**Background**

A consumer brand sells camera aircraft to roof inspectors, farmers and volunteer search teams. They want one foldable quadcopter that films by day and also finds heat, and that travels in a shoulder bag. The brand has it made under contract. It sells at a middle price, so cost matters, but not ahead of flight time.

**Goals**

- Hover for 0.36 h (about 22 minutes) with the thermal equipment fitted, on 110 W.
- Full-throttle thrust of at least twice the take-off weight.
- A live thermal picture of 640 × 512 points, looking forward, at least 40° wide, sent at 5.8 GHz.
- A stabilised daylight camera that turns 90° to each side, looks from straight down to 40° up, and stays level through 40° of roll. The airframe turns at up to 250°/s.
- The thermal equipment comes off by hand, and the aircraft flies without it.
- Obstacles are sensed ahead, above, behind and below.
- Arms unfold and batteries change without tools.

**Constraints**

- 20,000 a year.
- Take-off mass up to 800 g, thermal equipment included.
- Folded, with propellers and thermal equipment off, it fits a bag pocket of 210 × 115 × 95 mm.
- The battery is a three-cell pack of 11.55 V nominal, to suit the brand's chargers.
- A USB-C plug with a 12.35 × 6.5 mm body and a microSD card must reach their sockets, which are covered against dust in flight.
- Dry weather, air from 0 to 40 °C.
- The maker is a contract manufacturer of small electronics. It has moulding, casting, machining, sheet-metal, printing and board-assembly lines, and the usual suppliers of motors, cells, optics, fasteners, textiles and springs.

---

**What flight time and the pocket demand**

At 720 g the aircraft weighs 7.1 N, so it needs 14.2 N at full throttle. At 110 W and 11.55 V the pack gives 9.5 A. For 0.36 h that takes 3.43 Ah, so I choose three 3.5 Ah cells (40.4 Wh, 165 g). Almost nothing is left over, so the rotors must be as large as the folded frame allows.

| Choice | Taken | Rejected, and why |
|---|---|---|
| Thermal camera | On top of a strapped-on box with its own cell and transmitter | On the gimbal: 110 g to stabilise in place of 65 g, and a fine loom to unplug by hand. On the left flank: arm and nose hide much of the picture |
| Folding | Front arms swing back, rear arms turn under | All four swing flat, side by side: one more 22 mm pod on each side makes about 142 mm, over the 115 mm limit |
| Propellers | 183 mm | 150 mm: for the same thrust the shafts need 183/150 times the power, about 74 W in place of 61 W; at 123 W in all, before the motors' added losses, the pack lasts 0.33 h at most |

**Rotors that just miss each other**

Front and rear rotors stand about 185 mm apart in plan. That leaves about 2 mm between the 183 mm discs, and the front ones also run 13 mm higher.

Each motor drives directly and is wound for 1250 rpm/V, which gives 0.0076 N·m per ampere.

| State, one rotor | Thrust | Current | Torque |
|---|---|---|---|
| Hover, front | 2.1 N | 3.1 A | 0.024 N·m |
| Hover, rear | 1.5 N | – | less |
| Full throttle | 4.3 N | 6 A | 0.046 N·m |
| Motor | – | 5.3 A rated, 10 A peak | 0.04 rated, 0.075 peak |

The thrusts are estimates to be tested. Full throttle exceeds the motor's rating, so it is for bursts only. A 3 mm shaft runs in two 683 bearings in the motor's base.

The blades fold on 2.4 mm pins. The propeller twists off a sprung bayonet. Hubs and seats are handed, and a key stops the wrong propeller from going on.

**Two kinds of hinge under thrust**

The front hinge stands nearly upright, so thrust cannot fold the arm. It tips the arm instead: 4.3 N × 103.5 mm = 445 N·mm. Over the 13.6 mm between ledge and ear, that is a couple of 33 N. A gusset leads it from each hinge into the deck and the chin's wall. The rotor's drag, 0.046 N·m, does act about the hinge, and the cartridge holds 0.3 N·m.

The rear hinge lies level, and thrust turns the arm up against a stop. The lever is 80 mm, so the moment is 344 N·mm. At the stop's mean radius of 6.3 mm that is 55 N on a 2.4 × 2.7 mm face, or about 8 MPa. With the cartridge's 0.3 N·m on top it is about 16 MPa. Glass-filled nylon carries this: even moist it bears about 100 MPa. The rear cartridge is hollow, so the wires cross the fold on its axis.

Front arms fold through 110° and rear arms through 180°, rear ones first.

**A steady picture under the nose**

Three hollow-shaft motors carry pan, roll and tilt. I take all 65 g at a 17 mm radius of gyration, brought to 250°/s in 20 ms: 19 × 10⁻⁶ kg·m² × 218 rad/s² = 4.1 mN·m. Each motor is rated at 8 mN·m and peaks at 15. Pan and tilt end on hard stops, where the gimbal finds its zero.

Four silicone dampers of about 1.2 N/mm each put the gimbal's own frequency near 43 Hz (√(4,800/0.065)/2π). The rotors hover at 105 to 130 Hz, so about a fifth of the shake gets through.

**A kit that leaves the airframe alone**

A 25 mm strap runs round the belly and over a saddle on the battery. The saddle carries the transmitter box. Its cheeks hold the strap off the battery's latches. The thermal camera is screwed to a plinth on the box's lid, on the aircraft's middle line, and its lead runs through the lid. On the left flank its 45 g, 46 mm from the middle, would shift the balance by 2.9 mm. The front arm's underside would be only about 4 mm above the lens's axis there, and the nose's floor as low, so that together they would block much of the picture's upper half.

On the lid the axis runs 42 mm above the nearest propeller tips. The picture's lower edge, 19.5° down, comes down to them 119 mm ahead (42/tan 19.5°). There the picture reaches 54 mm to each side (119 × tan 24.5°), and the tips stand about 66 mm out. The kit's 2 Ah cell lasts 4.4 h at 0.45 A.

**Heat and current**

At full throttle the four drives take up to 24 A, under the 30 A that the power board allows them together. The vision processor gives off 5 W. A 14 × 14 mm pad squeezed to 0.5 mm costs 2 K (5 × 0.0005/(6 × 0.000196)), and a blower drives air along the heat sink's fins to the tail vents. How far the sink itself warms above air of 40 °C has still to be worked out.

**Pieces and processes**

At 20,000 a year moulds and dies pay for themselves. They ask for draft, even walls and few slides.

| Pieces | Material | Process |
|---|---|---|
| Body covers, battery case, latches and cages, tilt covers | PC-ABS | Injection moulding |
| Frame, arms and their covers, legs, propeller pieces, damper plate, saddle | PA6-GF30 | Injection moulding; hinge bores drilled or reamed afterwards |
| Transmitter box, tail grilles | ABS | Injection moulding |
| Lamp lenses, battery button | PC | Injection moulding |
| Port flaps; dampers | TPE; silicone | Moulding |
| Gimbal frames, camera housing and hood, heat sink, sensor brackets | Aluminium A380 | Die casting, tumbling; gimbal frames and camera housing drilled or reamed, then painted with the hood |
| Motor bases | Aluminium 6061-T6 | Turning, drilling, tapping |
| Motor bells | 11SMnPb30 | Turning, drilling, tapping, nickel plating |
| Motor shafts | Stainless 420 | Heading, turning, hardening, grinding |
| Blade pins, springs | Stainless 304 | Heading, coiling |
| Pads | Foam | Die cutting |
| Circuit boards | FR4 | Placed and soldered |

Stators, magnet rings, gimbal motors, hinge cartridges, cameras, cells, blower, bearings, strap and screws are bought.

**Wires, assembly and repair**

Each arm carries three motor wires and two lamp wires. The front arms add a coax to the antenna in the leg. The gimbal's loom runs through its hollow shafts. Every inner lead is plugged into the main board from above through a window in the deck, so the power board, which covers most of that window, goes in after the airframe's other boards.

The order is:

1. Build motors, arms, gimbal and battery as units.
2. Fit the arms to the frame.
3. Fit blower, main board and heat sink from below.
4. Hang the gimbal; fit the nose sensors, satellite board and power board.
5. Close the covers, click in the battery, twist on the propellers and strap on the kit.

The upper motor bearing is pressed onto the bare shaft first, and the bell goes on last with the shaft's end supported, so its press force bypasses the balls. A damaged arm is changed with its motor and lamp.

**Check against the brief**

The model that follows still has the power button under the box; a new place for it, the missing USB-C and card sockets, and the buyer's answers on hover time and gimbal hold up its release.

| Target | Verdict |
|---|---|
| Hover 0.36 h on 110 W | Missed: 0.367 h by charge, to be tested, but only with the pack run flat and no landing reserve. The aircraft lands itself on the last tenth of the charge, after 0.33 h (0.9 × 0.367), and the weight of larger cells would push hover past 110 W. The buyer must say whether the 0.36 h may include the reserve, as hover times in the trade do |
| Thrust twice the weight | 17.2/7.1 = 2.4 by estimate. In level flight the front rotors reach their limit first, at 4.3/2.1, or about 2.0; to be tested |
| Thermal picture 640 × 512, 40° wide, 5.8 GHz | Width met: from the top of the box the camera sees its full 49° over arm, nose and gimbal, and the propellers stay outside the picture by the sum above. The live link isn't shown: it must work beside the aircraft's own 5.8 GHz antennas. That and satellite reception beside the camera are to be tested |
| Pan 90°, tilt −90° to +40°, roll 40° | Missed in part. The travel suffices: ±100°, −135° to +45°, ±45°. But turned sideways, the camera has a leg in view, and the nose hides what lies 40° up. Question to the buyer: may the aircraft turn its nose instead, or must the gimbal hang lower and the legs stand out of its view, which may outgrow the pocket? |
| Level at 250°/s | Torque suffices; to be tested |
| Thermal equipment off by hand | Met: one strap holds it all. No lead joins it to the aircraft, which flies without it at about 595 g on the same rotors |
| Obstacle sensing | Eight cameras and a height sensor; to be tested |
| No tools for arms and battery | Met, but the strap must come off before the battery |
| 800 g | 720 g by estimate; to be weighed |
| Pocket 210 × 115 × 95 mm | Met: about 183 × 98 × 81 mm |
| 11.55 V pack | Met |
| USB-C plug and card | The opening of 12.8 × 10.1 mm narrows to about 12.5 mm at the top. As drawn it lets both through, the plug by only about 0.1 mm, and has a flap. The sockets aren't in the model yet: their place, the plug's clearance with moulding tolerances and the reach must be worked out |
| 0 to 40 °C, dry | To be tested: single switches in the pack might reach 140 °C at a steady 30 A. A second switch beside each halves their heat, for about 90 °C (40 + 100/2), and a sensor there limits the throttle before the cells overheat. The processor's heat sink has still to be worked out |
| 20,000 a year, middle price | Processes suit the volume; not costed |

These weak spots stay open until the change or test named is done:

- The thermal camera stands behind the satellite antenna and hides the sky astern up to about 74°; the box alone would hide it up to 54°. Reception needs a test.
- The box covers the power button, so the aircraft is switched on before the kit goes on. The button must move clear of the box, so that the kit goes on with the power off and the drives can still be cut. This is missed: ahead of the box only 11 mm of the battery's top is free, and the button's dish is 13.6 mm wide. A smaller button over a lower switch, or a shorter box, has to be worked out.
- Each rear hinge's housing joins the tail's wall over about 4 mm; cored 2 mm deeper, it would join over only about 2 mm. An arm that tears off drops the aircraft, so this joint needs a load test.
- The blades' trailing edge is 0.5 mm thick for moulding, and that costs some efficiency; the hover test must show how much.

design.py (build123d, millimetres) builds the pieces and their assembly, and ends with product, the parts list, where each made piece names the folder of its shop programs. Its other words: bodies: what moves as one, the first standing still; joins: how the copies of a body hold; joints: a tree, each at 0 in the pose drawn; stops: copies that meet at the end of a range; springs: their two ends; cables: drawn only; order: each copy with the way it comes from, and how far; show: about six seconds of the product at work; set: formed after fitting; yearly: how many are made in a year; spec: the ratings, loads, sizes and flows of such a product; drives: what moves each axis; tools: tool points with their payload; balances: it walks, flies, swims or balances. Part 1 of 4:

FILE: design.py
"""Folding camera quadcopter with a strap-on thermal kit. x to its right, y to its nose; it hovers level."""

import math
from functools import cache

from build123d import *


# ---------------------------------------------------------------- axes (right side; the left is its mirror image)
HINGE_Y = 50.5
FRONT_HINGE = (30.7, HINGE_Y, 55.3)  # where the axis meets the ledge under the arm
FRONT_SWEEP, FRONT_DROOP = 23.1, 6  # the arm points ahead of crosswise; hinge and rotor lean outward with it
FRONT_REACH, FRONT_SEAT = 103.5, 8.7  # the motor's seat, along the arm and above the ledge
REAR_HINGE = (27, -48, 35.3)  # where the axis meets the frame's face
REAR_HINGE_SKEW, REAR_KNEE = 28, 8  # the axis points ahead of crosswise; from that face to the arm's middle line
REAR_SWEEP, REAR_PITCH = -32.3, 3.5  # the arm points behind crosswise; its rotor leans forward
REAR_REACH, REAR_SEAT = 92.2, 1.7
PAN_Y, TILT_Y, GIMBAL_Z = 96, 99, 24.5
STAND = Pos(0, 0, 4)  # heights count from the airframe's datum, which lies so far above the front feet

# ---------------------------------------------------------------- screws for plastics, 1.7 mm; machine screws M1.6 and M2
PILOT, CLEAR, BOSS, HEAD_ROOM = 1.3, 2, 3.6, 3.7
BUSH = (3, 2.1, 2.5)  # lines each hole in metal that wires pass: outside, bore, length

# ---------------------------------------------------------------- body
WALL, COVER_WALL, FRAME_WALL = 1.2, 1.4, 1.2
WAIST_SEAM, NOSE_SEAM, BELLY_SEAM = 44.5, 53.5, 24  # heights of the seams
NOSE_COVER_Y = 102.5
BELLY_Z, NOSE_FLOOR_Z = 16.5, 48.3
# Right half of the back: y, then x and z of foot, band, valley, ridge, groove and roof edge, and the crown's z
BACK_ROWS = [
    (-65, (15, 36), (14.8, 38.4), (13.6, 39.3), (12.4, 39.9), (11.2, 40.3), (9.5, 40.7), 41.5),
    (-62.5, (19.3, 36), (19, 44.3), (16.6, 46.6), (15.2, 47.7), (14, 48.3), (12.5, 48.7), 50),
    (-60, (23.4, 36), (23, 47.3), (17.6, 52), (16, 55), (14.9, 56.2), (13.4, 57), 58.7),
    (-57, (27.9, 36), (27.5, 48.3), (19, 55.5), (17, 63.4), (15.7, 65.3), (14, 66.5), 68),
    (-54, (31.4, 36), (31, 48.8), (20.7, 57), (18.2, 68), (16.6, 70.3), (14.6, 71.7), 72.6),
    (-50, (34.1, 36), (33.7, 49), (22.7, 58), (19.8, 70), (18, 72.2), (15.8, 73.7), 74.4),
    (-45, (35.2, 36), (34.8, 49), (24.2, 58), (21.2, 71), (19.2, 73.2), (16.8, 74.8), 75.5),
    (-38, (35.1, 36), (34.7, 48.8), (25.1, 57.5), (22.2, 72), (20.1, 74.2), (17.7, 75.8), 76.5),
    (-30, (33, 36), (32.6, 48.5), (25.6, 56.5), (22.9, 73), (20.8, 75.1), (18.4, 76.7), 77.4),
    (-22, (28.3, 36), (28, 48), (25.5, 56.5), (23.4, 73.9), (21.3, 75.9), (19, 77.4), 78.1),
    (-14, (26.3, 36), (26, 47.5), (25.5, 57), (23.7, 74.4), (21.7, 76.3), (19.4, 77.8), 78.5),
    (2, (26.2, 36), (25.9, 47.5), (25.5, 58), (23.9, 74.8), (22, 76.7), (19.8, 78.2), 78.9),
    (20, (26.2, 36), (25.9, 47.5), (25.5, 58), (24.1, 74.7), (22.3, 76.6), (20.3, 78.1), 78.8),
    (30, (26.5, 36), (26.2, 49), (25.8, 60), (24.5, 74.3), (22.6, 76.2), (20.6, 77.6), 78.3),
    (36.5, (28.8, 36), (28.4, 53), (28, 64), (27, 73.9), (23.4, 75.6), (20.7, 77.3), 78),
    (43.5, (35.3, 36), (34.8, 55), (34.4, 65), (33.5, 73.3), (24, 74.5), (20, 76.8), 77.6),
    (52, (37, 36), (36.5, 55), (36.2, 66), (35, 72.8), (24, 73.8), (19, 76.3), 77.1),
    (75, (37, 36), (36.6, 55), (36.1, 71.6), (29.5, 72.8), (22.5, 71.9), (17.5, 74.2), 74.9),
    (90, (36.8, 36), (36.4, 55), (35.6, 73.3), (25, 73.7), (20.3, 70.4), (15.5, 71.6), 72.2),
    (98, (36.2, 36), (35.8, 55), (34.8, 72.6), (23.8, 72.7), (19.3, 69.1), (14.5, 69.9), 70.4),
    (103, (33.2, 36), (32.8, 55), (31.8, 67.6), (22.5, 68.2), (18.3, 67.2), (13.5, 67.9), 68.4),
    (108, (24.9, 36), (24.5, 54.5), (23.8, 62.8), (18, 63.7), (14.5, 64), (10.5, 64.5), 64.9),
    (111, (17.5, 36), (17.1, 54), (16.6, 59), (13.2, 59.8), (10.6, 60.1), (7.6, 60.4), 60.7),
]
BACK_BLENDS = (0.5, 1.5, 4.5, 1.7, 3.5, 1.8, 10)  # how far each of those corners is blended
BELLY_PLAN = [(17, -63.4, 9), (25.6, -54, 5), (25.6, 33, 12), (23.4, 43, 12), (23.4, 61, 4), (19.5, 65, 4)]  # at the waist seam: x, y, radius
BELLY_TAIL_RAKE = 2.6  # the tail draws in by so much down to the belly seam
KEEL_ROWS = [(BELLY_SEAM, 0, 0), (22.6, 0.2, 0.9), (19, 1.2, 8), (BELLY_Z, 3.4, 16)]  # z, how far the sides draw in, how far the tail does
SHOULDER_PLAN = [(18, -58, 0), (26.6, -57, 4), (34.3, -50, 7), (34.3, -34, 9), (25, -17.5, 0), (18, -17.5, 0)]
HINGE_WALL, WELL = 1.7, (16.2, 7.2)  # behind a rear knuckle; the well under a front hinge
SHOULDER_Z = 43.2  # its underside
HINGE_ROOM = 8  # a rear hinge's housing is cored so far back from its face; the rest of its length joins the tail's wall
GUSSET_PLAN = [(25.6, 55.8), (25.6, 57.4), (12.5, 61.2, 0.5), (12.5, 64.4), (11, 64.4), (11, 60, 2)]  # on the deck, from a front hinge to the chin's wall
GUSSET_X, GUSSET_TOP = (12.5, 22.8), 62  # it rises from the nose's floor to the middle of the flank's wall, and stays under the satellite board
GUSSET_ROOT, GUSSET_ROOT_Z = 0.5, (36, 56)  # the radius where it meets the walls, between these heights
UP_LENS, UP_LENS_TILT = (27.5, 95.5, 72.2), 20
FORWARD_LENS, REAR_LENSES = (25, 104, 59), [(-55.6, 67.5), (-60.2, 28.4)]
LENS_HOLE = 6.6
TAIL_VENT = (12, 18.6, 28.6, 42)  # x and z, from and to
POCKET_HIGH, POCKET_X, LEDGE, EAR_Y, EAR_Z = 13.6, 26, 3.6, (HINGE_Y - 5.2, HINGE_Y + 8.2), (69.4, 71.1)  # for the front arm's root
DECK_Z = (34.5, 35.7)
DECK_POSTS = [(20.4, -30), (20.4, 24)]  # battery bay above, main board below
POWER_POSTS, POWER_Z = [(14, -25), (14, 31)], 38.3
MAIN_Z, MAIN_THICK = 28, 1.2
BELLY_POSTS, NOSE_POST, TAIL_POST = [(9, -48.5), (15.5, 57.5)], (30, 82), (8, -40.8)
GPS_POSTS, GPS_Z, PATCH_Y = [(19.5, 68.5), (19.5, 83)], 63, 60
BRACKET_POST, BRACKET_Z, TAIL_BRACKET_Z = (19, 92.5), 62, 41
DAMPER_HOLES, DAMPER_PLATE_Z = [(12, 75.5), (15, 98)], 53.6
DAMPER_NECK, PAN_HOLE = 5.6, 22  # holes in the nose's floor
LOOM_BAY = 34.4  # the chin keeps so far from the pan axis, for the bend of the gimbal's loom
DECK_WINDOW = [(15, -38, 4), (15, 27.6, 2), (10.6, 27.6, 2), (10.6, 34.6, 2), (20, 34.6, 2), (20, 44, 2)]  # every socket of the main board is plugged through it
BLOWER_AT, BLOWER_EAR = (0, 47.5, 21), 15
PORT_Y, PORT_WIDE, PORT_TOP, FLAP_THICK = 14.5, 14.4, 34.9, 0.7  # behind the flaps pass a USB-C plug, 12.35 x 6.5, and a microSD card
FLAP_SQUEEZE, NAIL_NOTCH = 0.25, (5, 0.8)  # a flap's bung is so much wider than its port on each side; width and height of the notch above it
DOWN_LENSES, RANGER_Y = (-27, 23), 12.5

# ---------------------------------------------------------------- battery
BAY_PLAN = [(21, -44.3, 2), (23.5, -28, 20), (23.5, 17, 20), (20.8, 43.8, 2)]
BAY_FLOOR, BAY_DRAFT, BATTERY_PLAY, BATTERY_SPLIT = 47, 0.7, 0.15, 58
BATTERY_FLANK = [(-45.5, 84), (-45, 64.6, 3), (-39, 58.9, 5), (19, 54.6, 5), (22.5, 56, 2), (33.5, 84)]  # the seam, in y and z
BASE_WALL, WELD_RIDGE = 1.1, (0.5, 0.4, 30)  # the energy director on the base's rim, which melts as the shell is welded on by ultrasound: root, height, flanks
CELL, CELL_Y, SWELLING = (36, 72, 7.9), -5, 1.2
LATCH_Y, LATCH_Z, LATCH_BUTTON, LATCH_FACE = -6, 65.5, (17, 4.8), 26.4
LATCH_PIVOT, TRUNNION_D, LATCH_SWING = (21.3, 72), 1.6, 5  # x and z of the axis that a latch hangs from; degrees
BUTTON_Y, BUTTON_D, BUTTON_DISH = 18, 11, 13.6
PLUG_Y = 37.5

# ---------------------------------------------------------------- arms: place along the arm, half width, top, bottom
FRONT_ARM_ROWS = [(0, 4.5, 14.3, 0.15), (9, 4.7, 14.3, 0.15), (16, 5, 14.3, 0.15), (21, 5, 14.2, 0.1), (26, 5, 13.9, -3.9), (50, 4.8, 12.5, -4.6), (83.2, 4.4, 10, -4.1), (92.2, 5.2, 8.6, -3.8), (99.2, 7.6, 7.9, -3.7)]
REAR_ARM_ROWS = [(1.5, 3.7, 7.1, -7.1), (5, 3.9, 7.7, -7.3), (11, 4.1, 9.6, -7.4), (23, 4.1, 9, -7.8), (42, 4, 7.6, -9.2), (70, 3.9, 4.2, -10.4), (81, 4.8, 1.8, -10.7), (88, 7.5, 0.9, -10.7)]
FRONT_PANEL, REAR_PANEL = (5.5, 87.2), (11, 76)  # where the cover forms the arm's rear face
SCOOP, SCOOP_DEEP = [(42.5, 9, 1), (47, 1.2, 3), (67.5, 1.2, 1.5), (67.5, 7.8, 1)], 0.25  # in the front arm's panel, where it folds past the battery's latch
ROOT_D, ROOT_TOP, KNUCKLE_D = 9.2, 13.3, 15.2
FRONT_KEY, REAR_KEY = (5.6, 10), (7, 7)  # barrels of the hinge cartridges, across and along: a hexagon in front, knurled at the rear
DOG_HUB, DOG_DEEP, DOG_ARC = 4.95, 3, 80  # the rear stops: inner radius, depth and angle of the knuckle's dog; the frame's dog leaves it half a turn
TAB_Z = -5.6  # top of the tab by which the rear arm's cover shuts the knuckle
FLANGE_SCREWS, FLANGE_TURN = 5.2, -8
FOOT_SCREWS = [(-4.8, 6.4), (-4.8, 10.6)]  # of the rear cartridge, along and across its axis
POD_D, POD_HIGH, POD_FLOOR, POD_SPLIT = 22, 12.8, 1.5, -10.2
LEG_TOP, LEG_LEAN, LEG_LONG, LEG_SECTION, PLINTH = 7.2, 5.5, 42.2, (11.4, 7.6), 1.5  # outboard of the rotor; inward; along and across the arm; its seat under the lamp
LAMP = (8.4, -12.6, -2.8)  # width, bottom, top

# ---------------------------------------------------------------- rotor; heights from the motor's seat
BELL_D, BELL_Z, BELL_WALL, BELL_WEB = 21.5, (2.8, 12.4), 0.8, 1.6
BASE_THICK, BASE_LAND, TUBE_D, TUBE_Z = 2, 2.5, 8.6, (-0.6, 9.3)  # land and tube
MOTOR_SCREW_R, WIRE_HOLE_R, SEAT_SCREW_R, BELL_VENT_R = 6.5, 7, 5.3, 7
SHAFT_D, SHAFT_Z, CLIP_Z = 3, (-2, 21.7), -1.15
STATOR_D, STATOR_Z = 17.6, (3.7, 9.7)
END_TURNS, SEAT_FLOOR, PIP = 0.7, 0.9, 0.4
BEARING, BEARING_SEAT = (3, 7, 3), 6.99  # 683: bore, outside, width; its seat is a light press
SEAT_TOP, HUB_Z, BAR_Z = 15, (15.7, 17.2), (20.4, 22)
LUG_Z, PIN_D = (13.1, 14.1), 2.4

# ---------------------------------------------------------------- blade: distance from its pin, y and z of the leading and the trailing edge, thickness
BLADE_ROWS = [(1.5, 2.9, 0, -2.9, 0, 2.4), (4, 3.7, 0.2, -3.8, -0.1, 2.3), (7, 5.4, 0.9, -5.8, -0.6, 2.1), (12, 8, 2.4, -9.6, -2.4, 1.8), (19, 9, 3.2, -13, -3.9, 1.6), (30, 8.3, 3.2, -12.1, -2.9, 1.45), (50, 6.6, 3, -9.4, -0.8, 1.25),
              (68, 4.9, 3.2, -7.3, 0.9, 1.15), (75, 2.9, 3.3, -6.9, 1.7, 1.1), (80, -0.8, 3.4, -7.3, 2.4, 1.05), (83, -4.2, 3.5, -8, 3, 1), (84, -6, 3.5, -8, 3.2, 0.95)]
BLADE_CAMBER, BLADE_EYE = 0.045, 7.4
AEROFOIL = [(0.03, 0.5), (0.12, 0.83), (0.35, 1), (0.7, 0.72)]  # share of the chord, and of the thickness
BLADE_WALL, BLADE_TAPER, BLADE_EDGE = 0.9, 1, 0.5  # the section keeps the least wall that fills, then tapers to the land of its trailing edge
BLADE_RIBS, BLADE_RIB = [(7.5, 4.6), (9.5, 3.4), (11.5, 2.2)], (0.8, 0.2)  # on the root: distance from the pin and length; width and height
PIN_RADIUS, BLADE_Z = 7.2, 18.8  # from the rotor's axis; above the motor's seat

# ---------------------------------------------------------------- gimbal
GIMBAL_MOTOR_D, GIMBAL_STATOR, GIMBAL_ROTOR, GIMBAL_SCREW_R, GIMBAL_BORE = 15, 4, 2.5, 4.6, 2.8
GIMBAL_PLATE, ROLL_SEAT_Y = 1.8, 69.6
CAMERA_HALF, CAMERA_BACK, CAMERA_FRONT, CAMERA_SPLIT = (13.5, 12), -13, 16.5, 7  # from the tilt axis
YOKE_X, YOKE_BARREL = (14.4, 21.8), 17.6
PAN_RANGE, ROLL_RANGE, TILT_RANGE = 100, 45, (-135, 45)  # the gimbal finds its zero at the stops
PAN_STOP_R, PAN_STOP_D, PAN_STOP_LONG, PAN_STOP_DRAFT = 9, 2.4, 4.3, 1.5  # a lug on the pan arm, two under the damper plate
TILT_STOP_R, TILT_STOP_D, TILT_STOP_AT = 6.25, 2, 45  # a dowel in the camera, so many degrees above its line of sight, runs in a slot of the yoke

# ---------------------------------------------------------------- thermal kit
BOX, BOX_AT, BOX_SEAM, BOX_WALL = (39, 63, 23.8), (4, 1, 83.3), 9.7, 1.3
BOX_SCREW_Y, KIT_POSTS, KIT_BOARD_Z = 28.2, [(9, -14), (9, 14)], 4.1
ANTENNA_Y, ANTENNA_Z = 24.5, 5.4
STRAP_Y, STRAP_WIDE, STRAP_THICK = -4.5, 25, 1.2
SADDLE_Z, SADDLE_SCREWS = (80.3, 81.5), [(x, STRAP_Y + y) for x in (-5, 15) for y in (-15.8, 15.8)]
STRAP_FOOT, STRAP_LEAN, CHEEK_Z = (25.3, 22.5), 2.3, 69.5  # the taut strap runs straight from the belly up to the saddle's cheek, clear of the latch
THERMAL, THERMAL_AT = (28, 28, 19.5), (0, 15, BOX_AT[2] + BOX[2] + 3)  # case; middle of its underside
THERMAL_SEAT = (13, 1.6)  # the hollow plinth on the box's lid: half its width, and its roof, under which the screws' heads clear the cell
THERMAL_EAR, EAR_BOSS = (-18.3, 13.6), 1.6  # y and z of the hole in its side ear, which stays free
THERMAL_SCREWS = [(-8, -7), (8, -7)]


# ================================================================ drawing aids
X, Y, Z = Vector(1, 0, 0), Vector(0, 1, 0), Vector(0, 0, 1)
SIDES = (1, -1)
ALONG_X = Plane.YZ  # outlines in (y, z), heights in x
ALONG_Y = Plane((0, 0, 0), (0, 0, 1), (0, 1, 0))  # outlines in (z, x), heights in y


def tan(degrees):
    return math.tan(math.radians(degrees))


def polar(radius, degrees):
    return radius * math.cos(math.radians(degrees)), radius * math.sin(math.radians(degrees))


def oblong(x0, x1, y0, y1, r=0):
    return [(x0, y0, r), (x1, y0, r), (x1, y1, r), (x0, y1, r)]


def both(half):
    """A whole outline from its right half."""
    return [*half, *((-p[0], *p[1:]) for p in reversed(half) if p[0])]


def outline(corners, inset=0.0, z=0.0):
    """A closed wire through corners (x, y, radius), drawn in by inset."""
    spots = [Vector(p[0], p[1], z) for p in corners]
    turn = math.copysign(1, sum(a.X * b.Y - a.Y * b.X for a, b in zip(spots, spots[1:] + spots[:1])))
    bends = []
    for k, p in enumerate(spots):
        a, b = (spots[k - 1] - p).normalized(), (spots[(k + 1) % len(spots)] - p).normalized()
        half, convex = math.acos(a.dot(b)) / 2, math.copysign(1, b.cross(a).Z * turn)
        middle = (a + b).normalized()
        p, r = p + middle * (convex * inset / math.sin(half)), corners[k][2] if len(corners[k]) > 2 else 0
        r = max(r - convex * inset, 0.15) if r else 0
        bends.append((p + a * (r / math.tan(half)), p + middle * (r / math.sin(half) - r), p + b * (r / math.tan(half))))
    edges = []
    for bend, following in zip(bends, bends[1:] + bends[:1]):
        if (bend[0] - bend[2]).length > 1e-6:
            edges.append(Edge.make_three_point_arc(*bend))
        if (bend[2] - following[0]).length > 1e-6:
            edges.append(Edge.make_line(bend[2], following[0]))
    return Wire(edges)


def prism(corners, z0, z1, draft=0.0, inset=0.0, on=Plane.XY):
    """An outline at z0, carried to z1; it narrows on the way by draft (degrees)."""
    if not draft:
        return on.location * Solid.extrude(Face(outline(corners, inset, z0)), (0, 0, z1 - z0))
    return on.location * Solid.make_loft([outline(corners, inset, z0), outline(corners, inset + abs(z1 - z0) * tan(draft), z1)], True)


def block(x0, x1, y0, y1, z0, z1, r=0, draft=0.0):
    return prism(oblong(x0, x1, y0, y1, r), z0, z1, draft)


def peg(at, way, d, length, draft=0.0):
    """A boss, or the room of a hole: d across at its start, narrowing by draft."""
    start = Plane(Vector(at), z_dir=Vector(way))
    return Solid.make_cone(d / 2, d / 2 - length * tan(draft), length, start) if draft else Solid.make_cylinder(d / 2, length, start)


def turned(profile, angle=360):
    """A body of revolution about z from corners (radius, z, corner radius)."""
    return Solid.revolve(Plane.XZ.location * Face(outline(profile)), angle, Axis.Z)


def sector(r0, r1, z0, z1, start, end):
    return turned(oblong(r0, r1, z0, z1), end - start).rotate(Axis.Z, start)


def paired(*shapes):
    """Shapes of the right side, and their mirror images on the left."""
    return [*shapes, *(s.mirror(Plane.YZ) for s in shapes)]


def flat(row):
    return [v for item in row for v in (item if isinstance(item, tuple) else (item,))]


def even(rows, count):
    """Rows at even steps, on curves that pass through the given ones and never overshoot them."""
    rows = [flat(r) for r in rows]
    steps = [math.hypot(b[0] - a[0], max(abs(v - u) for u, v in zip(a[1:], b[1:]))) for a, b in zip(rows, rows[1:])]
    rates = [[(v - u) / h for u, v in zip(a, b)] for a, b, h in zip(rows, rows[1:], steps)]
    slopes = [rates[0], *([2 * p * q / (p + q) if p * q > 0 else 0 for p, q in zip(a, b)] for a, b in zip(rates, rates[1:])), rates[-1]]
    out = []
    for i in range(count):
        s, k = i * sum(steps) / (count - 1), 0
        while k < len(steps) - 1 and s > steps[k]:
            s, k = s - steps[k], k + 1
        t, h = s / steps[k], steps[k]
        out.append([(1 + 2 * t) * (1 - t) ** 2 * a + t * (1 - t) ** 2 * h * p + t * t * (3 - 2 * t) * b + t * t * (t - 1) * h * q for a, b, p, q in zip(rows[k], rows[k + 1], slopes[k], slopes[k + 1])])
    return out


def soft(spots, blends):
    """A closed section through spots, each corner blended over its distance."""
    bends = []
    for k, p in enumerate(spots):
        sides = [q - p for q in (spots[k - 1], spots[(k + 1) % len(spots)])]
        a, b = (p + v * (0.46 * math.tanh(blends[k] / (0.46 * v.length))) for v in sides)
        bends.append((a, p, b))
    return Wire([e for bend, following in zip(bends, bends[1:] + bends[:1]) for e in (Edge.make_bezier(*bend), Edge.make_line(bend[2], following[0]))])


def drawn_in(grid, wall):
    """Sections along y that lie a wall's thickness inside the given ones."""
    tracks = []
    for j in range(len(grid[0])):
        track = []
        for i, ring in enumerate(grid):
            along = grid[min(i + 1, len(grid) - 1)][j] - grid[max(i - 1, 0)][j]
            a, b = (v.cross(along).normalized() for v in (ring[j] - ring[j - 1], ring[(j + 1) % len(ring)] - ring[j]))
            track.append(ring[j] + (a + b) * (wall / (1 + a.dot(b))))
        tracks.append(track)
    first, last = grid[0][0].Y, grid[-1][0].Y

    def at(track, y):
        k = max([0] + [n for n in range(len(track) - 1) if track[n].Y <= y])
        return track[k] + (track[k + 1] - track[k]) * ((y - track[k].Y) / (track[k + 1].Y - track[k].Y))

    return [[at(t, first + wall + (ring[0].Y - first) * (1 - 2 * wall / (last - first))) for t in tracks] for ring in grid]


def cut(*shapes):
    add(list(shapes), mode=Mode.SUBTRACT)


def grow(*shapes):
    add(list(shapes))


def keep(shape):
    add(shape, mode=Mode.INTERSECT)


def common(a, b):
    """What two bodies share, as one solid."""
    return max((a & b).solids(), key=lambda s: s.volume)


def stadium(long, wide):
    """Corners of a slot along y."""
    return oblong(-wide / 2, wide / 2, -long / 2, long / 2, wide / 2)


def hexagon(flats):
    return [polar(flats / math.sqrt(3), 60 * k) for k in range(6)]


def post(x, y, tip, root, d=BOSS):
    """A drafted screw boss from its tip down or up to its root."""
    return peg((x, y, tip), Z * (root - tip), d, abs(root - tip), -0.7)


def pilot(x, y, tip, depth):
    """The hole for a screw, from a boss's tip; a negative depth goes down."""
    return peg((x, y, tip - math.copysign(0.2, depth)), Z * depth, PILOT, abs(depth) + 0.2)


def twice(spots):
    """Places (x, y) of the right side, and those of the left."""
    return [(side * x, y) for x, y in spots for side in SIDES]


# ================================================================ outer shapes
BACK_SECTIONS = even(BACK_ROWS, 56)


@cache
def back(wall=0.0):
    """The body's upper side from tail to nose, or the room inside a wall. Top cover, nose cover and battery are cut from it."""
    grid = [[Vector(x, row[0], z) for x, z in both([*zip(row[1:-1:2], row[2:-1:2]), (0, row[-1])])] for row in BACK_SECTIONS]
    blends = [*BACK_BLENDS, *BACK_BLENDS[-2::-1]]
    return Solid.make_loft([soft(ring, blends) for ring in (drawn_in(grid, wall) if wall else grid)])


def back_width(row, z):
    """Half the back's width at height z, on its band."""
    return row[1] + (row[3] - row[1]) * (z - row[2]) / (row[4] - row[2])


@cache
def jaw(wall=0.0):
    """The underside of the nose, with the ledges for the front arms."""
    grid = []
    for row in (r for r in BACK_SECTIONS if r[0] > 28):
        wide, rise = back_width(row, NOSE_SEAM) - 0.1, max(row[0] - 100, 0) * 0.2
        grid.append([Vector(x, row[0], z) for x, z in both([(wide - 1.4, NOSE_FLOOR_Z + rise), (wide - 0.1, NOSE_SEAM - 1), (wide + 0.1, 62)])])
    return Solid.make_loft([soft(ring, (1.2, 1.2, 0.5, 0.5, 1.2, 1.2)) for ring in (drawn_in(grid, wall) if wall else grid)])


def belly_plan(z):
    """The lower body's outline at height z: the flanks have 1 degree of draft, the tail is raked."""
    drop = WAIST_SEAM - z
    rake = BELLY_TAIL_RAKE * drop / (WAIST_SEAM - BELLY_SEAM)
    return both([(x and x - drop * tan(1), y + rake if y < 0 else y - drop * tan(2), r) for x, y, r in BELLY_PLAN])


def belly(z0, z1, inset=0.0):
    return Solid.make_loft([outline(belly_plan(z), inset, z) for z in (z0, z1)], True)


def keel(wall=0.0):
    """The bottom cover's outer shape, or the room inside a wall."""
    rows = [(z + wall * lift, side + wall, tail + wall * lift) for (z, side, tail), lift in zip(KEEL_ROWS, (1, 0.6, 0.5, 1))]
    return Solid.make_loft([outline([(x, y + (tail - side + wall) * (y < 0), r) for x, y, r in belly_plan(BELLY_SEAM)], side, z) for z, side, tail in rows], True)


def bay(z0, z1, inset=0.0):
    """The battery bay between two heights; it widens upward."""
    return prism(both(BAY_PLAN), z0, z1, -BAY_DRAFT, inset - (z0 - BAY_FLOOR) * tan(BAY_DRAFT))


def flanks(inset=0.0):
    """Where the battery forms the body's sides."""
    return prism(BATTERY_FLANK, -45, 45, inset=inset, on=ALONG_X)


FRONT_ARM = Pos(FRONT_HINGE) * Rot(Z=FRONT_SWEEP) * Rot(Y=FRONT_DROOP)  # x along the arm, z along hinge and rotor
FRONT_AXIS = FRONT_ARM * Rot(Z=-FRONT_SWEEP)
FRONT_FLANGE = FRONT_AXIS * Pos(0, 0, -LEDGE) * Rot(Z=FLANGE_TURN)
REAR_AXIS = Pos(REAR_HINGE) * Rot(Z=REAR_HINGE_SKEW)  # x along the hinge
REAR_ARM = Pos((REAR_AXIS * Pos(REAR_KNEE, 0, 0)).position) * Rot(X=-REAR_PITCH) * Rot(Z=REAR_SWEEP)
KNUCKLE = REAR_ARM.inverse() * REAR_AXIS * Rot(Y=90)  # in the rear arm: z along its hinge


def under_seam(lift=0.0):
    """All below the seam between frame and top cover, with the openings for the front arms."""
    low = prism([(-120, -20), (-120, WAIST_SEAM + lift), (28 - lift, WAIST_SEAM + lift), (31.25 - lift, NOSE_SEAM + lift), (170, NOSE_SEAM + lift), (170, -20)], -90, 90, on=ALONG_X)
    gap = prism([(29.62 - lift, 49), (39 - lift, 75), (EAR_Y[1] - 0.1 + lift, 75), (EAR_Y[1] + 0.9 + lift, 49)], 10, 90, on=ALONG_X) & (FRONT_AXIS * block(-40, 80, -50, 50, -30, POCKET_HIGH + lift))
    ear = prism([(EAR_Y[0] - 0.1 - lift, 60), (EAR_Y[0] + 0.2 - lift, EAR_Z[1] + 0.15 + lift), (EAR_Y[1] + lift, EAR_Z[1] + 0.15 + lift), (EAR_Y[1] + 0.2 + lift, 60)], 30, 90, on=ALONG_X)
    return low.fuse(*paired(gap, ear))


def beam(rows, section, blends=None):
    """A loft along an arm; section gives the corners (y, z) from half width, top and bottom."""
    rings = [[Vector(s, y, z) for y, z in section(*sizes)] for s, *sizes in even(rows, 26)]
    return Solid.make_loft([soft(ring, blends) if blends else Wire.make_polygon(ring) for ring in rings])


def arm_skin(rows):
    return beam(rows, lambda w, top, low: [(-w + 0.5, low), (w - 0.5, low), (w, top - 1.3), (w - 1.4, top), (1.4 - w, top), (-w, top - 1.3)], (1.3, 1.3, 0.5, 0.6, 0.6, 0.5))


def pod_skin():
    """The cup under a motor; z = 0 is the motor's seat."""
    return turned([(0, 0), (POD_D / 2, 0, 0.3), (POD_D / 2 - 0.4, -POD_HIGH, 2.4), (0, -POD_HIGH)])


def blade_sections():
    """For each row the points of the camber line, from the leading edge, with half the thickness there."""
    for r, lead, lead_z, trail, trail_z, thick in even(BLADE_ROWS, 24):
        camber = BLADE_CAMBER * (lead - trail) * min((r - BLADE_ROWS[0][0]) / 12, 1)
        chord, root = lead - trail, max(1 - (r - BLADE_ROWS[0][0]) / 9, 0) ** 2
        wall, edge = (least + (share * thick - least) * root for least, share in ((BLADE_WALL, 0.7), (BLADE_EDGE, 0.6)))
        stations = [(0, 0), *((t, max(full * thick, wall * (t > 0.1))) for t, full in AEROFOIL), (1 - min(BLADE_TAPER / chord, 0.18), wall), (1, edge)]
        yield [(Vector(r, lead - chord * t, lead_z + (trail_z - lead_z) * t + camber * 4 * t * (1 - t)), high / 2) for t, high in stations]


@cache
def blade_skin():
    """A round nose, and a thin trailing edge."""
    wires, spots = [], [math.sqrt(t) for t in (0, *(t for t, _ in AEROFOIL), 0.9)]
    for line in blade_sections():
        (*upper, top), (*lower, low) = ([p + Z * (way * half) for p, half in line] for way in SIDES)
        wires.append(Wire([Edge.make_spline([*lower[:0:-1], *upper], parameters=[*(-u for u in spots[:0:-1]), *spots]), *Wire.make_polygon([upper[-1], top, low, lower[-1]], close=False).edges()]))
    return Solid.make_loft(wires)


# ================================================================ body
UP_PLACE = Pos(UP_LENS) * Rot(X=-UP_LENS_TILT)


def tail_funnel(y, z):
    """A rear lens's hole, which opens out to the skin."""
    return Pos(0, y, z) * Rot(X=90) * turned([(0, -3.4), (LENS_HOLE / 2, -3.4), (LENS_HOLE / 2 + 0.1, 0.9), (LENS_HOLE / 2 + 3.4, 4.4), (0, 4.4)])


def bay_wall(out=COVER_WALL):
    """The outside of the tub that the top cover carries."""
    return prism(both([(x, y - 0.8 * out * (y < -40), r) for x, y, r in BAY_PLAN]), BAY_FLOOR - out, 84, -BAY_DRAFT, -out)


def catch_recess():
    """Cored from below: its roof is what a battery latch hooks under."""
    return block(22.2, 24.6, LATCH_Y - 4.5, LATCH_Y + 4.5, 43, 52.6, 0.3, 0.5)


@cache
def make_top_cover():
    room = back(COVER_WALL).cut(bay_wall(), block(-45, 45, -21, 37, BAY_FLOOR - COVER_WALL, 90))
    with BuildPart() as cover:
        add(back())
        cut(room)
        cut(under_seam() - bay_wall())
        cut(bay(BAY_FLOOR, 84), flanks())
        cut(block(-45, 45, NOSE_COVER_Y, 120, 40, 90))
        grow(*(post(x, y, WAIST_SEAM - 0.1, BAY_FLOOR - 0.5, 5.6) for x, y in twice(DECK_POSTS)), *(post(x, y, NOSE_SEAM, 72.5) for x, y in twice([NOSE_POST])))
        cut(*(peg((x, y, WAIST_SEAM + 0.9), Z, HEAD_ROOM, 2) for x, y in twice(DECK_POSTS)))
        cut(*(peg((x, y, 43), Z, CLEAR, 3) for x, y in twice(DECK_POSTS)), *(pilot(x, y, NOSE_SEAM, 5.5) for x, y in twice([NOSE_POST])))
        cut(block(-9.4, 9.4, PLUG_Y - 3.4, PLUG_Y + 3.4, 44, 49, 1), *paired(catch_recess()))
        cut(*paired(peg((UP_LENS[0], UP_LENS[1] - 0.4, 66), Z, LENS_HOLE + 1, 10)), tail_funnel(*REAR_LENSES[0]))
    return cover.part


NOSE_SCREW, NOSE_PLATE_Y = (9, 61.3), FORWARD_LENS[1] - 5.5  # x and z; the sensor bracket's front face


@cache
def make_nose_cover():
    x, z = NOSE_SCREW
    with BuildPart() as cover:
        add(back() & block(-45, 45, NOSE_COVER_Y + 0.1, 120, NOSE_SEAM, 90))
        cut(back(WALL))
        grow(*paired(peg((x, NOSE_PLATE_Y, z), Y, BOSS, 12, -0.7) & back(WALL / 2)))
        cut(*paired(peg((x, NOSE_PLATE_Y - 1, z), Y, PILOT, 6), peg((FORWARD_LENS[0], 101, FORWARD_LENS[2]), Y, LENS_HOLE - 0.3, 12, -1)))
    return cover.part


def arm_pocket():
    """The room for a front arm's root, between ledge and ear. Its front wall is the open stop."""
    room = prism([(POCKET_X, 40), (70, 40), (70, EAR_Z[0] + 0.6), (POCKET_X, EAR_Z[0])], -20, -80, on=Plane.XZ)
    return room & (FRONT_ARM * Rot(Z=-0.5) * block(-40, 60, -60, ROOT_D / 2 + 0.1, 0, 30))


def knuckle_block():
    """Ledge, inner wall, stop and ear of a front hinge, before the pocket is cut."""
    ledge = jaw() & block(24, 45, 30.3, EAR_Y[1] + 0.3, 47, 70) & (FRONT_AXIS * block(-30, 30, -40, 30, -20, 1))
    rear, front = EAR_Y
    return ledge.fuse(prism([(24.7, 31.6), (POCKET_X + 0.2, 31.6), (POCKET_X + 0.2, rear - 4.3), (31.3, rear, 2), (35.3, rear + 3.9, 3), (35.3, front, 0.6), (24.7, front)], 52, EAR_Z[1], 0.6))


def hinge_gusset():
    """Leads a front arm's moment into the deck and the chin's wall, which carry it across the body."""
    (inner, flank), deck, floor = GUSSET_X, sum(DECK_Z) / 2, NOSE_FLOOR_Z + FRAME_WALL
    step = floor - FRAME_WALL / 2
    side = [(0, deck), (flank, deck), (flank, step), (POCKET_X, step), (POCKET_X, GUSSET_TOP), (flank, GUSSET_TOP, 3), (inner, floor), (0, floor)]
    return common(prism(GUSSET_PLAN, DECK_Z[0], GPS_Z, 0.6), prism(side, -HINGE_Y, -PAN_Y, on=Plane.XZ))


def hinge_boss():
    """The housing of a rear hinge, round below and upright above."""
    r, top = KNUCKLE_D / 2 + 0.5, WAIST_SEAM - REAR_HINGE[2]
    return REAR_AXIS * prism([(-r, -r, r - 0.3), (r, -r, r - 0.3), (r + 0.2, top), (-r - 0.2, top)], -12, 0, on=ALONG_X)


def frame_dog():
    """Thrust turns the rear arm against its upright flank; the folded arm comes up to its lower one."""
    low, top = polar(10, DOG_ARC - 89), SHOULDER_Z + 0.3 - REAR_HINGE[2]
    return REAR_AXIS * (prism([(0, 0), low, (low[0], top), (0, top)], -0.3, DOG_DEEP - 0.15, on=ALONG_X) - peg((-1, 0, 0), X, 2 * DOG_HUB + 0.3, 6))


def frame_rooms():
    """What the two mould halves core out of the frame: above the deck, and below it."""
    upper_wall, lower_wall = (REAR_AXIS * Rot(Y=lean) * peg((-HINGE_WALL, 0, 0), X, KNUCKLE_D + 3.4, 12) for lean in (0.8, -0.8))
    hinge, boss = block(24.6, 45, 25, EAR_Y[1] + 0.3, 47, 80, 0, 0.6), REAR_AXIS * block(-HINGE_ROOM, 0.05 - HINGE_WALL, -6.8, 6.8, DECK_Z[1] - REAR_HINGE[2], 15, 0, -0.8)
    window = REAR_AXIS * block(-17.4, -HINGE_WALL - 0.05, -4.2, 4.2, 2, -4.1, 0, 0.8)
    upper = belly(DECK_Z[1], 80, FRAME_WALL).fuse(jaw(FRAME_WALL)).cut(*paired(upper_wall, hinge)).fuse(*paired(boss, window))
    lower = prism(belly_plan(BELLY_SEAM), BELLY_SEAM - 1, DECK_Z[0], 0.6, 1).cut(*paired(lower_wall), peg((0, PAN_Y, BELLY_SEAM - 2), Z, 2 * LOOM_BAY + 2.1, 14, -0.6))
    return upper, lower


def above_frame():
    """All above the rim of the frame's tail and waist."""
    return prism([(-90, WAIST_SEAM), (28.05, WAIST_SEAM), (39.1, 75), (-90, 75)], -60, 60, on=ALONG_X)


def wire_window():
    return prism(oblong(40.5, 47, 59, 66.5, 1), 22, 27, on=ALONG_X)


HINGE_WELL = Pos(*(FRONT_AXIS * Pos(0, 0, -LEDGE - 1.4)).position) * Rot(Z=FLANGE_TURN)  # upright, under the flange
WELL_FLOOR = NOSE_FLOOR_Z - HINGE_WELL.position.Z
HINGE_BORES = [  # drilled in line after moulding: place, diameter, depth
    (FRONT_FLANGE, 6.9, LEDGE + 2.5), (FRONT_AXIS * Pos(0, 0, POCKET_HIGH - 0.5), 2.8, 4), *((FRONT_FLANGE * Pos(0, side * FLANGE_SCREWS, 0), PILOT, LEDGE + 0.6) for side in SIDES),
    (REAR_AXIS * Rot(Y=-90), 7.7, HINGE_WALL + 1)]
PORT = Plane((belly_plan(BELLY_SEAM)[1][0], PORT_Y, BELLY_SEAM), Y, X).location * Rot(X=1)  # z points out of the flank


def tail_vent(inset=0.0):
    x0, x1, z0, z1 = TAIL_VENT
    return prism(oblong(z0, z1, x0, x1, 1.6), -55.5, -68, -1.5, inset, ALONG_Y)


@cache
def moulded_frame():
    x, y, z = BLOWER_AT
    with BuildPart() as frame:
        grow(belly(BELLY_SEAM, NOSE_SEAM), jaw() & block(-45, 45, 33, 120, 40, NOSE_SEAM))
        grow(*paired(knuckle_block(), hinge_boss(), prism(SHOULDER_PLAN, WAIST_SEAM, SHOULDER_Z, 2)))
        cut(*frame_rooms(), peg((0, PAN_Y, DECK_Z[0]), -Z, 2 * LOOM_BAY, 12, -0.6))
        cut(above_frame())
        # front hinges; a gusset braces each, and a rib backs each stop
        grow(*paired(hinge_gusset()))
        fillet(frame.edges(Select.NEW).filter_by_position(Axis.Z, *GUSSET_ROOT_Z), GUSSET_ROOT)
        grow(*paired(block(31, 32.6, EAR_Y[1] - 0.8, EAR_Y[1] + 4.8, NOSE_FLOOR_Z + 0.6, EAR_Z[0], 0.3, 0.6)))
        cut(*paired(arm_pocket(), wire_window(), (HINGE_WELL * prism(stadium(*WELL), 4, -4, -0.6, 0.03)) & (FRONT_FLANGE * block(-12, 12, -12, 12, -9, 0))))
        # rear hinges
        grow(*paired(frame_dog() & block(24.9, 60, -70, -10, 20, 50)))
        cut(*paired(REAR_AXIS * peg((0, 0, 0), X, KNUCKLE_D + 0.5, 20, -0.5) - block(0, 60, -70, -10, SHOULDER_Z, 50) - frame_dog()))
        # bosses and windows of the deck
        cut(prism(both(DECK_WINDOW), 33, 37), block(-5.8, 5.8, -59.4, -47, 33, 37, 1))
        feet = [tuple((REAR_AXIS * Pos(a, b)).position)[:2] for a, b in FOOT_SCREWS]
        up = [(DECK_POSTS, WAIST_SEAM - 0.1), (POWER_POSTS, POWER_Z), ([TAIL_POST], TAIL_BRACKET_Z)]
        down = [(DECK_POSTS, MAIN_Z + MAIN_THICK), (BELLY_POSTS, BELLY_SEAM), ([(BLOWER_EAR, y)], z + 2.5), (feet, 31.2), (POWER_POSTS, 32.5)]
        nose = [(GPS_POSTS, GPS_Z), ([BRACKET_POST], BRACKET_Z)]
        grow(*paired(*(block(11.4, 17, b - 2.6, b + 2.6, *DECK_Z, 1) for _, b in POWER_POSTS[:1])))
        grow(*(post(a, b, tip, sum(DECK_Z) / 2) for spots, tip in up + down for a, b in twice(spots)))
        grow(*(post(a, b, tip, NOSE_FLOOR_Z + 0.6) for spots, tip in nose for a, b in twice(spots)), *(post(a, b, NOSE_SEAM, NOSE_FLOOR_Z + 0.6, 5.8) for a, b in twice([NOSE_POST])))
        cut(*(pilot(a, b, tip, -4.8) for spots, tip in up + nose + [(feet, DECK_Z[1])] for a, b in twice(spots)))
        cut(*(pilot(a, b, tip, 4.8) for spots, tip in down[:3] for a, b in twice(spots)))
        cut(*(peg((a, b, NOSE_SEAM - 1.2), -Z, HEAD_ROOM, 5, -1) for a, b in twice([NOSE_POST])))
        cut(*(peg((a, b, 50), Z, CLEAR, 5) for a, b in twice([NOSE_POST])), *(peg((a, b, 47), Z, DAMPER_NECK, 4) for a, b in twice(DAMPER_HOLES)), peg((0, PAN_Y, 47), Z, PAN_HOLE, 6))
        grow(*paired(PORT * prism([(0.02, -0.8), (0.02, -1.6), (10.8, -2), (10.8, -0.8)], -PORT_WIDE / 2 - 1, PORT_WIDE / 2 + 1, on=ALONG_X)))
        # vents, rear lens, ports and the blower's inlet
        cut(*paired(tail_vent()), tail_funnel(REAR_LENSES[1][0] - 0.3, REAR_LENSES[1][1]))
        cut(*paired(*(PORT * prism([(-wide / 2, -0.5), (wide / 2, -0.5), (wide / 2 - 0.17, high), (-wide / 2 + 0.17, high)], 1, -deep) for wide, high, deep in (
            (PORT_WIDE, PORT_TOP - BELLY_SEAM, FLAP_THICK), (PORT_WIDE - 1.6, PORT_TOP - BELLY_SEAM - 0.8, 2.6), (NAIL_NOTCH[0], PORT_TOP - BELLY_SEAM + NAIL_NOTCH[1], FLAP_THICK)))))
        cut(*(block(5 * k - 1.4, 5 * k + 1.4, 60, 67, BELLY_SEAM - 0.5, 33, 0, 1) for k in range(-3, 4)))
    return frame.part


@cache
def make_frame():
    with BuildPart() as frame:
        add(moulded_frame())
        cut(*paired(*(place * peg((0, 0, -0.4), Z, d, depth + 0.4) for place, d, depth in HINGE_BORES)))
    return frame.part


FOOT_AT, FOOT_Z = (19.6, -40.5), 14.5


def belly_foot(wall=0.0):
    return Pos(FOOT_AT) * prism(stadium(11, 4.6), FOOT_Z + wall, 20.6 + 3 * wall, -8, wall)


@cache
def make_bottom_cover():
    with BuildPart() as cover:
        grow(keel(), *paired(belly_foot()))
        cut(keel(1), *paired(belly_foot(1)))
        grow(*(post(x, y, BELLY_SEAM, BELLY_Z - 1, 5.8) & keel(0.5) for x, y in twice(BELLY_POSTS)))
        cut(*(peg((x, y, BELLY_SEAM - 1.2), -Z, HEAD_ROOM, 8, -0.7) for x, y in twice(BELLY_POSTS)))
        cut(*(peg((x, y, 21), Z, CLEAR, 4) for x, y in twice(BELLY_POSTS)), *(peg((0, y, 15), Z, LENS_HOLE, 4) for y in DOWN_LENSES))
        cut(block(-6.3, 6.3, RANGER_Y - 3.3, RANGER_Y + 3.3, 15, 19, 2.5), *paired(*(block(9, 17, 38 + 3.6 * k, 39.6 + 3.6 * k, 15, 19, 0.7) for k in range(4))))
    return cover.part


FLANGE_THICK, COVER_BOSS = 0.6, 1.2
COVER_PLACE, COVER_SCREW = HINGE_WELL * Pos(0, 0, WELL_FLOOR), FRONT_FLANGE * Pos(0, 0, -FLANGE_THICK - COVER_BOSS)
COVER_SEAT = COVER_PLACE.inverse() * COVER_SCREW  # in the cover: the seat of its screw, which leans with the hinge


@cache
def make_right_hinge_cover():
    x, y, _ = COVER_SEAT.position
    with BuildPart() as cover:
        with BuildSketch():
            SlotOverall(WELL[0] - 0.2, WELL[1] - 0.2, rotation=90)
        extrude(amount=1)
        add(peg((x, y, 1), Z, 6, 3, 1) - COVER_SEAT * block(-5, 5, -5, 5, COVER_BOSS, 5))
        cut(peg((x, y, 0), Z, HEAD_ROOM, 3, 1) - COVER_SEAT * block(-5, 5, -5, 5, 0, 5))
        cut(peg((x, y, 0), Z, CLEAR, 5))
    return cover.part


def make_left_hinge_cover():
    return other_hand(make_right_hinge_cover())


@cache
def make_port_flap():
    """Built with z outward and x fore and aft. It lies against a ledge, a tether behind that ledge keeps it on, and a bung in the port keeps it shut: 4 N."""
    high = PORT_TOP - BELLY_SEAM
    with BuildPart() as flap:
        with BuildSketch():
            Polygon(*((side * (PORT_WIDE / 2 - 0.03 - (z + 0.5) * tan(1)), z) for side, z in ((-1, 0), (1, 0), (1, high - 0.05), (-1, high - 0.05))), align=None)
        extrude(amount=-FLAP_THICK)
        grow(block(-PORT_WIDE / 2 + 1, PORT_WIDE / 2 - 1, 0, 2, -FLAP_THICK, -1.8), block(-PORT_WIDE / 2 - 0.3, PORT_WIDE / 2 + 0.3, 0, 2, -1.7, -2.4))
        bung = PORT_WIDE / 2 - 0.95 + FLAP_SQUEEZE
        add(prism([(z, x) for x, z in both([(bung, -FLAP_THICK), (bung, -1.6), (bung - 0.4, -2)])], high - 3.6, high - 0.9, on=ALONG_Y))
        with BuildSketch():
            with Locations((0, high - 1.2)):
                SlotOverall(NAIL_NOTCH[0], 1.2)
        extrude(amount=0.6)
    return flap.part


def vent_grille(side):
    """Lies a little deep in a tail vent."""
    x0, x1, z0, z1 = TAIL_VENT
    with BuildPart() as grille:
        add(tail_vent(0.03) & belly(BELLY_SEAM, WAIST_SEAM, 0.5))
        cut(belly(BELLY_SEAM, WAIST_SEAM, 1.5))
        cut(*(prism(oblong(z, z + 1.2, x0 + 1, x1 - 1, 0.4), -55, -66, on=ALONG_Y) for z in (z0 + 1.3 + 2.4 * k for k in range(5))))
        if side < 0:
            mirror(about=Plane.YZ, mode=Mode.REPLACE)
    return grille.part


def make_right_grille():
    return vent_grille(1)


def make_left_grille():
    return vent_grille(-1)

SINK_Z, SINK_Y, FIN_X, FIN_TIP = (25.2, 26.4), (-41, 31), (8, 11.4, 14.8), 19
CONTROLLER_AT, SINK_DISH = (-1, -22.4), (13, 0.6)  # the flight controller, an LQFP-64 10 x 10 x 1.6; width and depth of the plate's dish under it
CAMERA_CHIP = (7, 2.5, 5.6, 5.5)  # a vision camera: base, its height, barrel, whole height
SENSOR_Z = BELLY_Z + 0.6 + CAMERA_CHIP[3]


@cache
def make_heat_sink():
    half, deep, wall = SINK_DISH[0] / 2, SINK_DISH[1], SINK_Z[1] - SINK_Z[0]
    with BuildPart() as sink:
        add(block(-23, 23, *SINK_Y, SINK_Z[1], SINK_Z[0], 2.5, 2))
        grow(Pos(0, CONTROLLER_AT[1]) * block(-FIN_X[0], FIN_X[0], -half - wall, half + wall, SINK_Z[0], SINK_Z[0] - deep, 0, 15))
        cut(Pos(CONTROLLER_AT) * block(-half, half, -half, half, SINK_Z[1], SINK_Z[1] - deep, 1, 15))
        grow(*paired(*(block(x - 0.8, x + 0.8, -35, SINK_Y[1] - 1, SINK_Z[0], FIN_TIP, 0.7, 2.2) for x in FIN_X)))
        grow(*(block(-4.4, 4.4, y - 4.4, y + 4.4, SINK_Z[0], SENSOR_Z, 1, 4) for y in (*DOWN_LENSES, RANGER_Y)))
        grow(*(peg((x, y, SINK_Z[1]), Z, 4.6, MAIN_Z - SINK_Z[1], 3) for x, y in twice(DECK_POSTS)))
        cut(*(peg((x, y, SINK_Z[0]), Z, 2.7, 3, 2) for x, y in twice(DECK_POSTS)), *(block(-2.8, 2.8, y - 2.8, y + 2.8, SINK_Z[1], SENSOR_Z + 1.4, 1, 5) for y in (*DOWN_LENSES, RANGER_Y)))
    return sink.part


UP_CAMERA = UP_PLACE * Pos(0, 0, -1.1 - CAMERA_CHIP[3])
BRACKET_THICK = 1.5


@cache
def make_nose_bracket():
    """Carries the two forward and the two upward cameras, and the nose cover."""
    x, y = BRACKET_POST
    with BuildPart() as bracket:
        add(prism([(z, a, r) for a, z, r in both([(20.5, 58.4, 1), (21.5, 55, 1), (29.5, 55, 1.5), (30.5, 64.4, 0.5)])], NOSE_PLATE_Y - BRACKET_THICK, NOSE_PLATE_Y, on=ALONG_Y))
        grow(*paired(UP_CAMERA * block(-4, 3, -3.8, 4.9, -BRACKET_THICK, 0), prism([(x - 2.8, y - 2.8, 2), (x + 2.8, y - 2.8, 2), (x + 2.8, NOSE_PLATE_Y - 1), (x - 2.8, NOSE_PLATE_Y - 1)], BRACKET_Z, BRACKET_Z + BRACKET_THICK)))
        cut(block(-40, 40, NOSE_PLATE_Y, 110, 50, 70), prism([(90, 54), (NOSE_PLATE_Y - BRACKET_THICK + 0.2, 54), (NOSE_PLATE_Y - BRACKET_THICK, BRACKET_Z - 1), (90, BRACKET_Z - 1)], -40, 40, on=ALONG_X))
        cut(*paired(peg((x, y, BRACKET_Z - 1), Z, 2.5, 4), peg((NOSE_SCREW[0], 96, NOSE_SCREW[1]), Y, 2.5, 4)))
    return bracket.part


@cache
def make_tail_bracket():
    """Carries the two rear cameras."""
    (upper, top), (lower, low) = ((y + CAMERA_CHIP[3], z) for y, z in REAR_LENSES)
    x, y = TAIL_POST
    face = [(upper, top + 3.5), (upper, 39.5), (lower, 33), (lower, low - 3.7)]
    with BuildPart() as bracket:
        add(prism([*face, *((a + BRACKET_THICK + 0.2, z) for a, z in reversed(face))], -4.5, 4.5, on=ALONG_X))
        add(prism(both([(4.5, upper + 1), (4.5, y - 4.5, 1), (x + 2.6, y - 2.6, 2), (x + 2.6, y + 2.6, 2)]), TAIL_BRACKET_Z, TAIL_BRACKET_Z + BRACKET_THICK))
        cut(*paired(peg((x, y, TAIL_BRACKET_Z - 1), Z, 2.5, 4)))
    return bracket.part


# ================================================================ battery
BATTERY_Z = BAY_FLOOR + 1  # the floor that the cells lie on
PACK_BOARD_Z = BATTERY_Z + 3 * CELL[2] + SWELLING  # the board rides on the cells, on foam that takes up their swelling; two ribs of the shell hold it down
LATCH_BACK, LATCH_HALF, CAGE_BACK, CAGE_CHEEK, CAGE_Z = 21.05, 9.5, 18.7, 1.8, (59, 73.9)
CAGE_FACE = LATCH_BACK - (LATCH_PIVOT[1] - CAGE_Z[0]) * tan(LATCH_SWING)  # the pressed latch stops on its lower edge
SPRING_FLOOR = LATCH_FACE - 1


def battery_room(wall):
    return common(back(wall), prism(both(BAY_PLAN), BATTERY_SPLIT - 6, 84, 0.5, wall - 0.05))


def room_side(z):
    """The inside of the battery's flank."""
    return BAY_PLAN[1][0] - WALL + 0.05 - (z - BATTERY_SPLIT + 6) * tan(0.5)


def latch_outline(drop=0.0):
    long, high = LATCH_BUTTON
    return oblong(LATCH_Y - long / 2, LATCH_Y + long / 2, LATCH_Z - high / 2 - drop, LATCH_Z + high / 2, 1.4)


def latch_window(out=28):
    """The button dips as it swings in."""
    return prism(latch_outline(0.3), 21, out, inset=-0.15, on=ALONG_X)


def latch_notch():
    return block(21.8, 25, LATCH_Y - 4.2, LATCH_Y + 4.2, 49.4, 60, 0, -0.6)


@cache
def make_battery_shell():
    with BuildPart() as shell:
        add(back() & bay(BAY_FLOOR, 86, BATTERY_PLAY).fuse(flanks(BATTERY_PLAY)))
        cut(bay(40, BATTERY_SPLIT, BATTERY_PLAY - 0.1), battery_room(WALL))
        cut(*paired(latch_window()))
        grow(*paired(block(14.1, 14.9, 7, 24, PACK_BOARD_Z + THIN_BOARD, 79, 0, -1) & back(WALL / 2)))
        cut(Pos(0, BUTTON_Y) * turned([(0, 76), (BUTTON_D / 2 + 0.2, 76), (BUTTON_D / 2 + 0.2, 78.5), (BUTTON_DISH / 2 + 0.4, 79), (0, 79)]))
    return shell.part


@cache
def make_battery_base():
    root, high, flank = WELD_RIDGE
    middle = BATTERY_PLAY + BASE_WALL / 2 - (BATTERY_SPLIT - BAY_FLOOR) * tan(BAY_DRAFT)
    outer, inner = (prism(both(BAY_PLAN), BATTERY_SPLIT, BATTERY_SPLIT + high, side * flank, middle - side * root / 2) for side in SIDES)
    with BuildPart() as base:
        add(bay(BAY_FLOOR, BATTERY_SPLIT, BATTERY_PLAY))
        cut(bay(BATTERY_Z, 60, BATTERY_PLAY + BASE_WALL))
        grow(outer - inner)
        cut(*paired(latch_notch()), block(-8.2, 8.2, PLUG_Y - 2.4, PLUG_Y + 2.4, 46, 49, 0.6))
    return base.part


@cache
def make_battery_latch():
    """The right one, in place: a lever with its trunnions above, the button in the middle and the hook below. It rests against the flank."""
    (x, top), low, shoulder = LATCH_PIVOT, 49.7, 70
    with BuildPart() as latch:
        add(prism([(LATCH_Y + a, z, 0.8) for a, z in both([(4, low), (4, BATTERY_SPLIT), (LATCH_HALF, 61), (LATCH_HALF, top + 2)])], LATCH_BACK, 23, on=ALONG_X))
        keep(prism([(low - 1, 20), (low - 1, room_side(low - 1)), (shoulder, room_side(shoulder)), (top, x + 0.6), (top, 20)], -20, 20, on=ALONG_Y))
        add(peg((x, LATCH_Y - LATCH_HALF - CAGE_CHEEK, top), Y, TRUNNION_D, 2 * (LATCH_HALF + CAGE_CHEEK)))
        add(ALONG_X.location * Solid.make_loft([outline(latch_outline(), inset, at) for at, inset in ((22, 0), (LATCH_FACE - 0.6, 0.07), (LATCH_FACE, 0.6))], True))
        add(prism([(49.8, 22), (49.8, 23.2), (51.6, 24.4), (52.3, 24.4), (52.3, 22)], LATCH_Y - 3.8, LATCH_Y + 3.8, on=ALONG_Y))
        cut(peg((SPRING_FLOOR, LATCH_Y, LATCH_Z), -X, LATCH_SPRING[0] + 0.2, 5, -0.6))
        cut(*(prism(oblong(LATCH_Y + a - 2.3, LATCH_Y + a + 2.3, LATCH_Z - 1.3, LATCH_Z + 1.3, 0.6), LATCH_BACK - 0.2, SPRING_FLOOR - 0.1, 1, on=ALONG_X) for a in (-5, 5)))
    return latch.part


@cache
def make_latch_cage():
    """Bonded inside the flank before the cells go in. It bears the trunnions, shuts the spring in, and keeps the finger's push off the cells."""
    (x, z), (low, top), half, r = LATCH_PIVOT, CAGE_Z, LATCH_HALF + 0.2, TRUNNION_D / 2 + 0.05
    with BuildPart() as cage:
        add(prism([(low, CAGE_BACK + 0.4), (low, room_side(low)), (top - 0.5, room_side(top - 0.5)), (top, x + 0.3), (top, CAGE_BACK), (low + 1, CAGE_BACK)], LATCH_Y - half - CAGE_CHEEK, LATCH_Y + half + CAGE_CHEEK, on=ALONG_Y))
        cut(block(CAGE_FACE, 24, LATCH_Y - half, LATCH_Y + half, low - 1, top + 1), block(x - r, 24, -20, 20, z - r, z + r))
        add(peg((CAGE_FACE, LATCH_Y, LATCH_Z), X, LATCH_SPRING[0] - 2 * LATCH_SPRING[1] - 0.1, 1.5, 8))
    return cage.part


def coil(outer, wire, long):
    with BuildPart() as spring:
        with BuildSketch():
            Circle(outer / 2)
            Circle(outer / 2 - wire, mode=Mode.SUBTRACT)
        extrude(amount=long)
    return spring.part


LATCH_SPRING, PROP_SPRING = (2.8, 0.35, SPRING_FLOOR - CAGE_FACE), (5.9, 0.45, HUB_Z[0] - BELL_Z[1])  # outside, wire, fitted length
LATCH_COILS, PROP_COILS = (8, 9.4), (2.5, 7.3)  # active coils, free length: they press with 4.4 N and 3.5 N


def make_latch_spring():
    return coil(*LATCH_SPRING)


def make_propeller_spring():
    return coil(*PROP_SPRING)


SWITCH_HIGH, SWITCH_TRAVEL, THIN_BOARD, BUTTON_FLANGE = 2.5, 0.25, 0.8, (-0.2, 0.8)
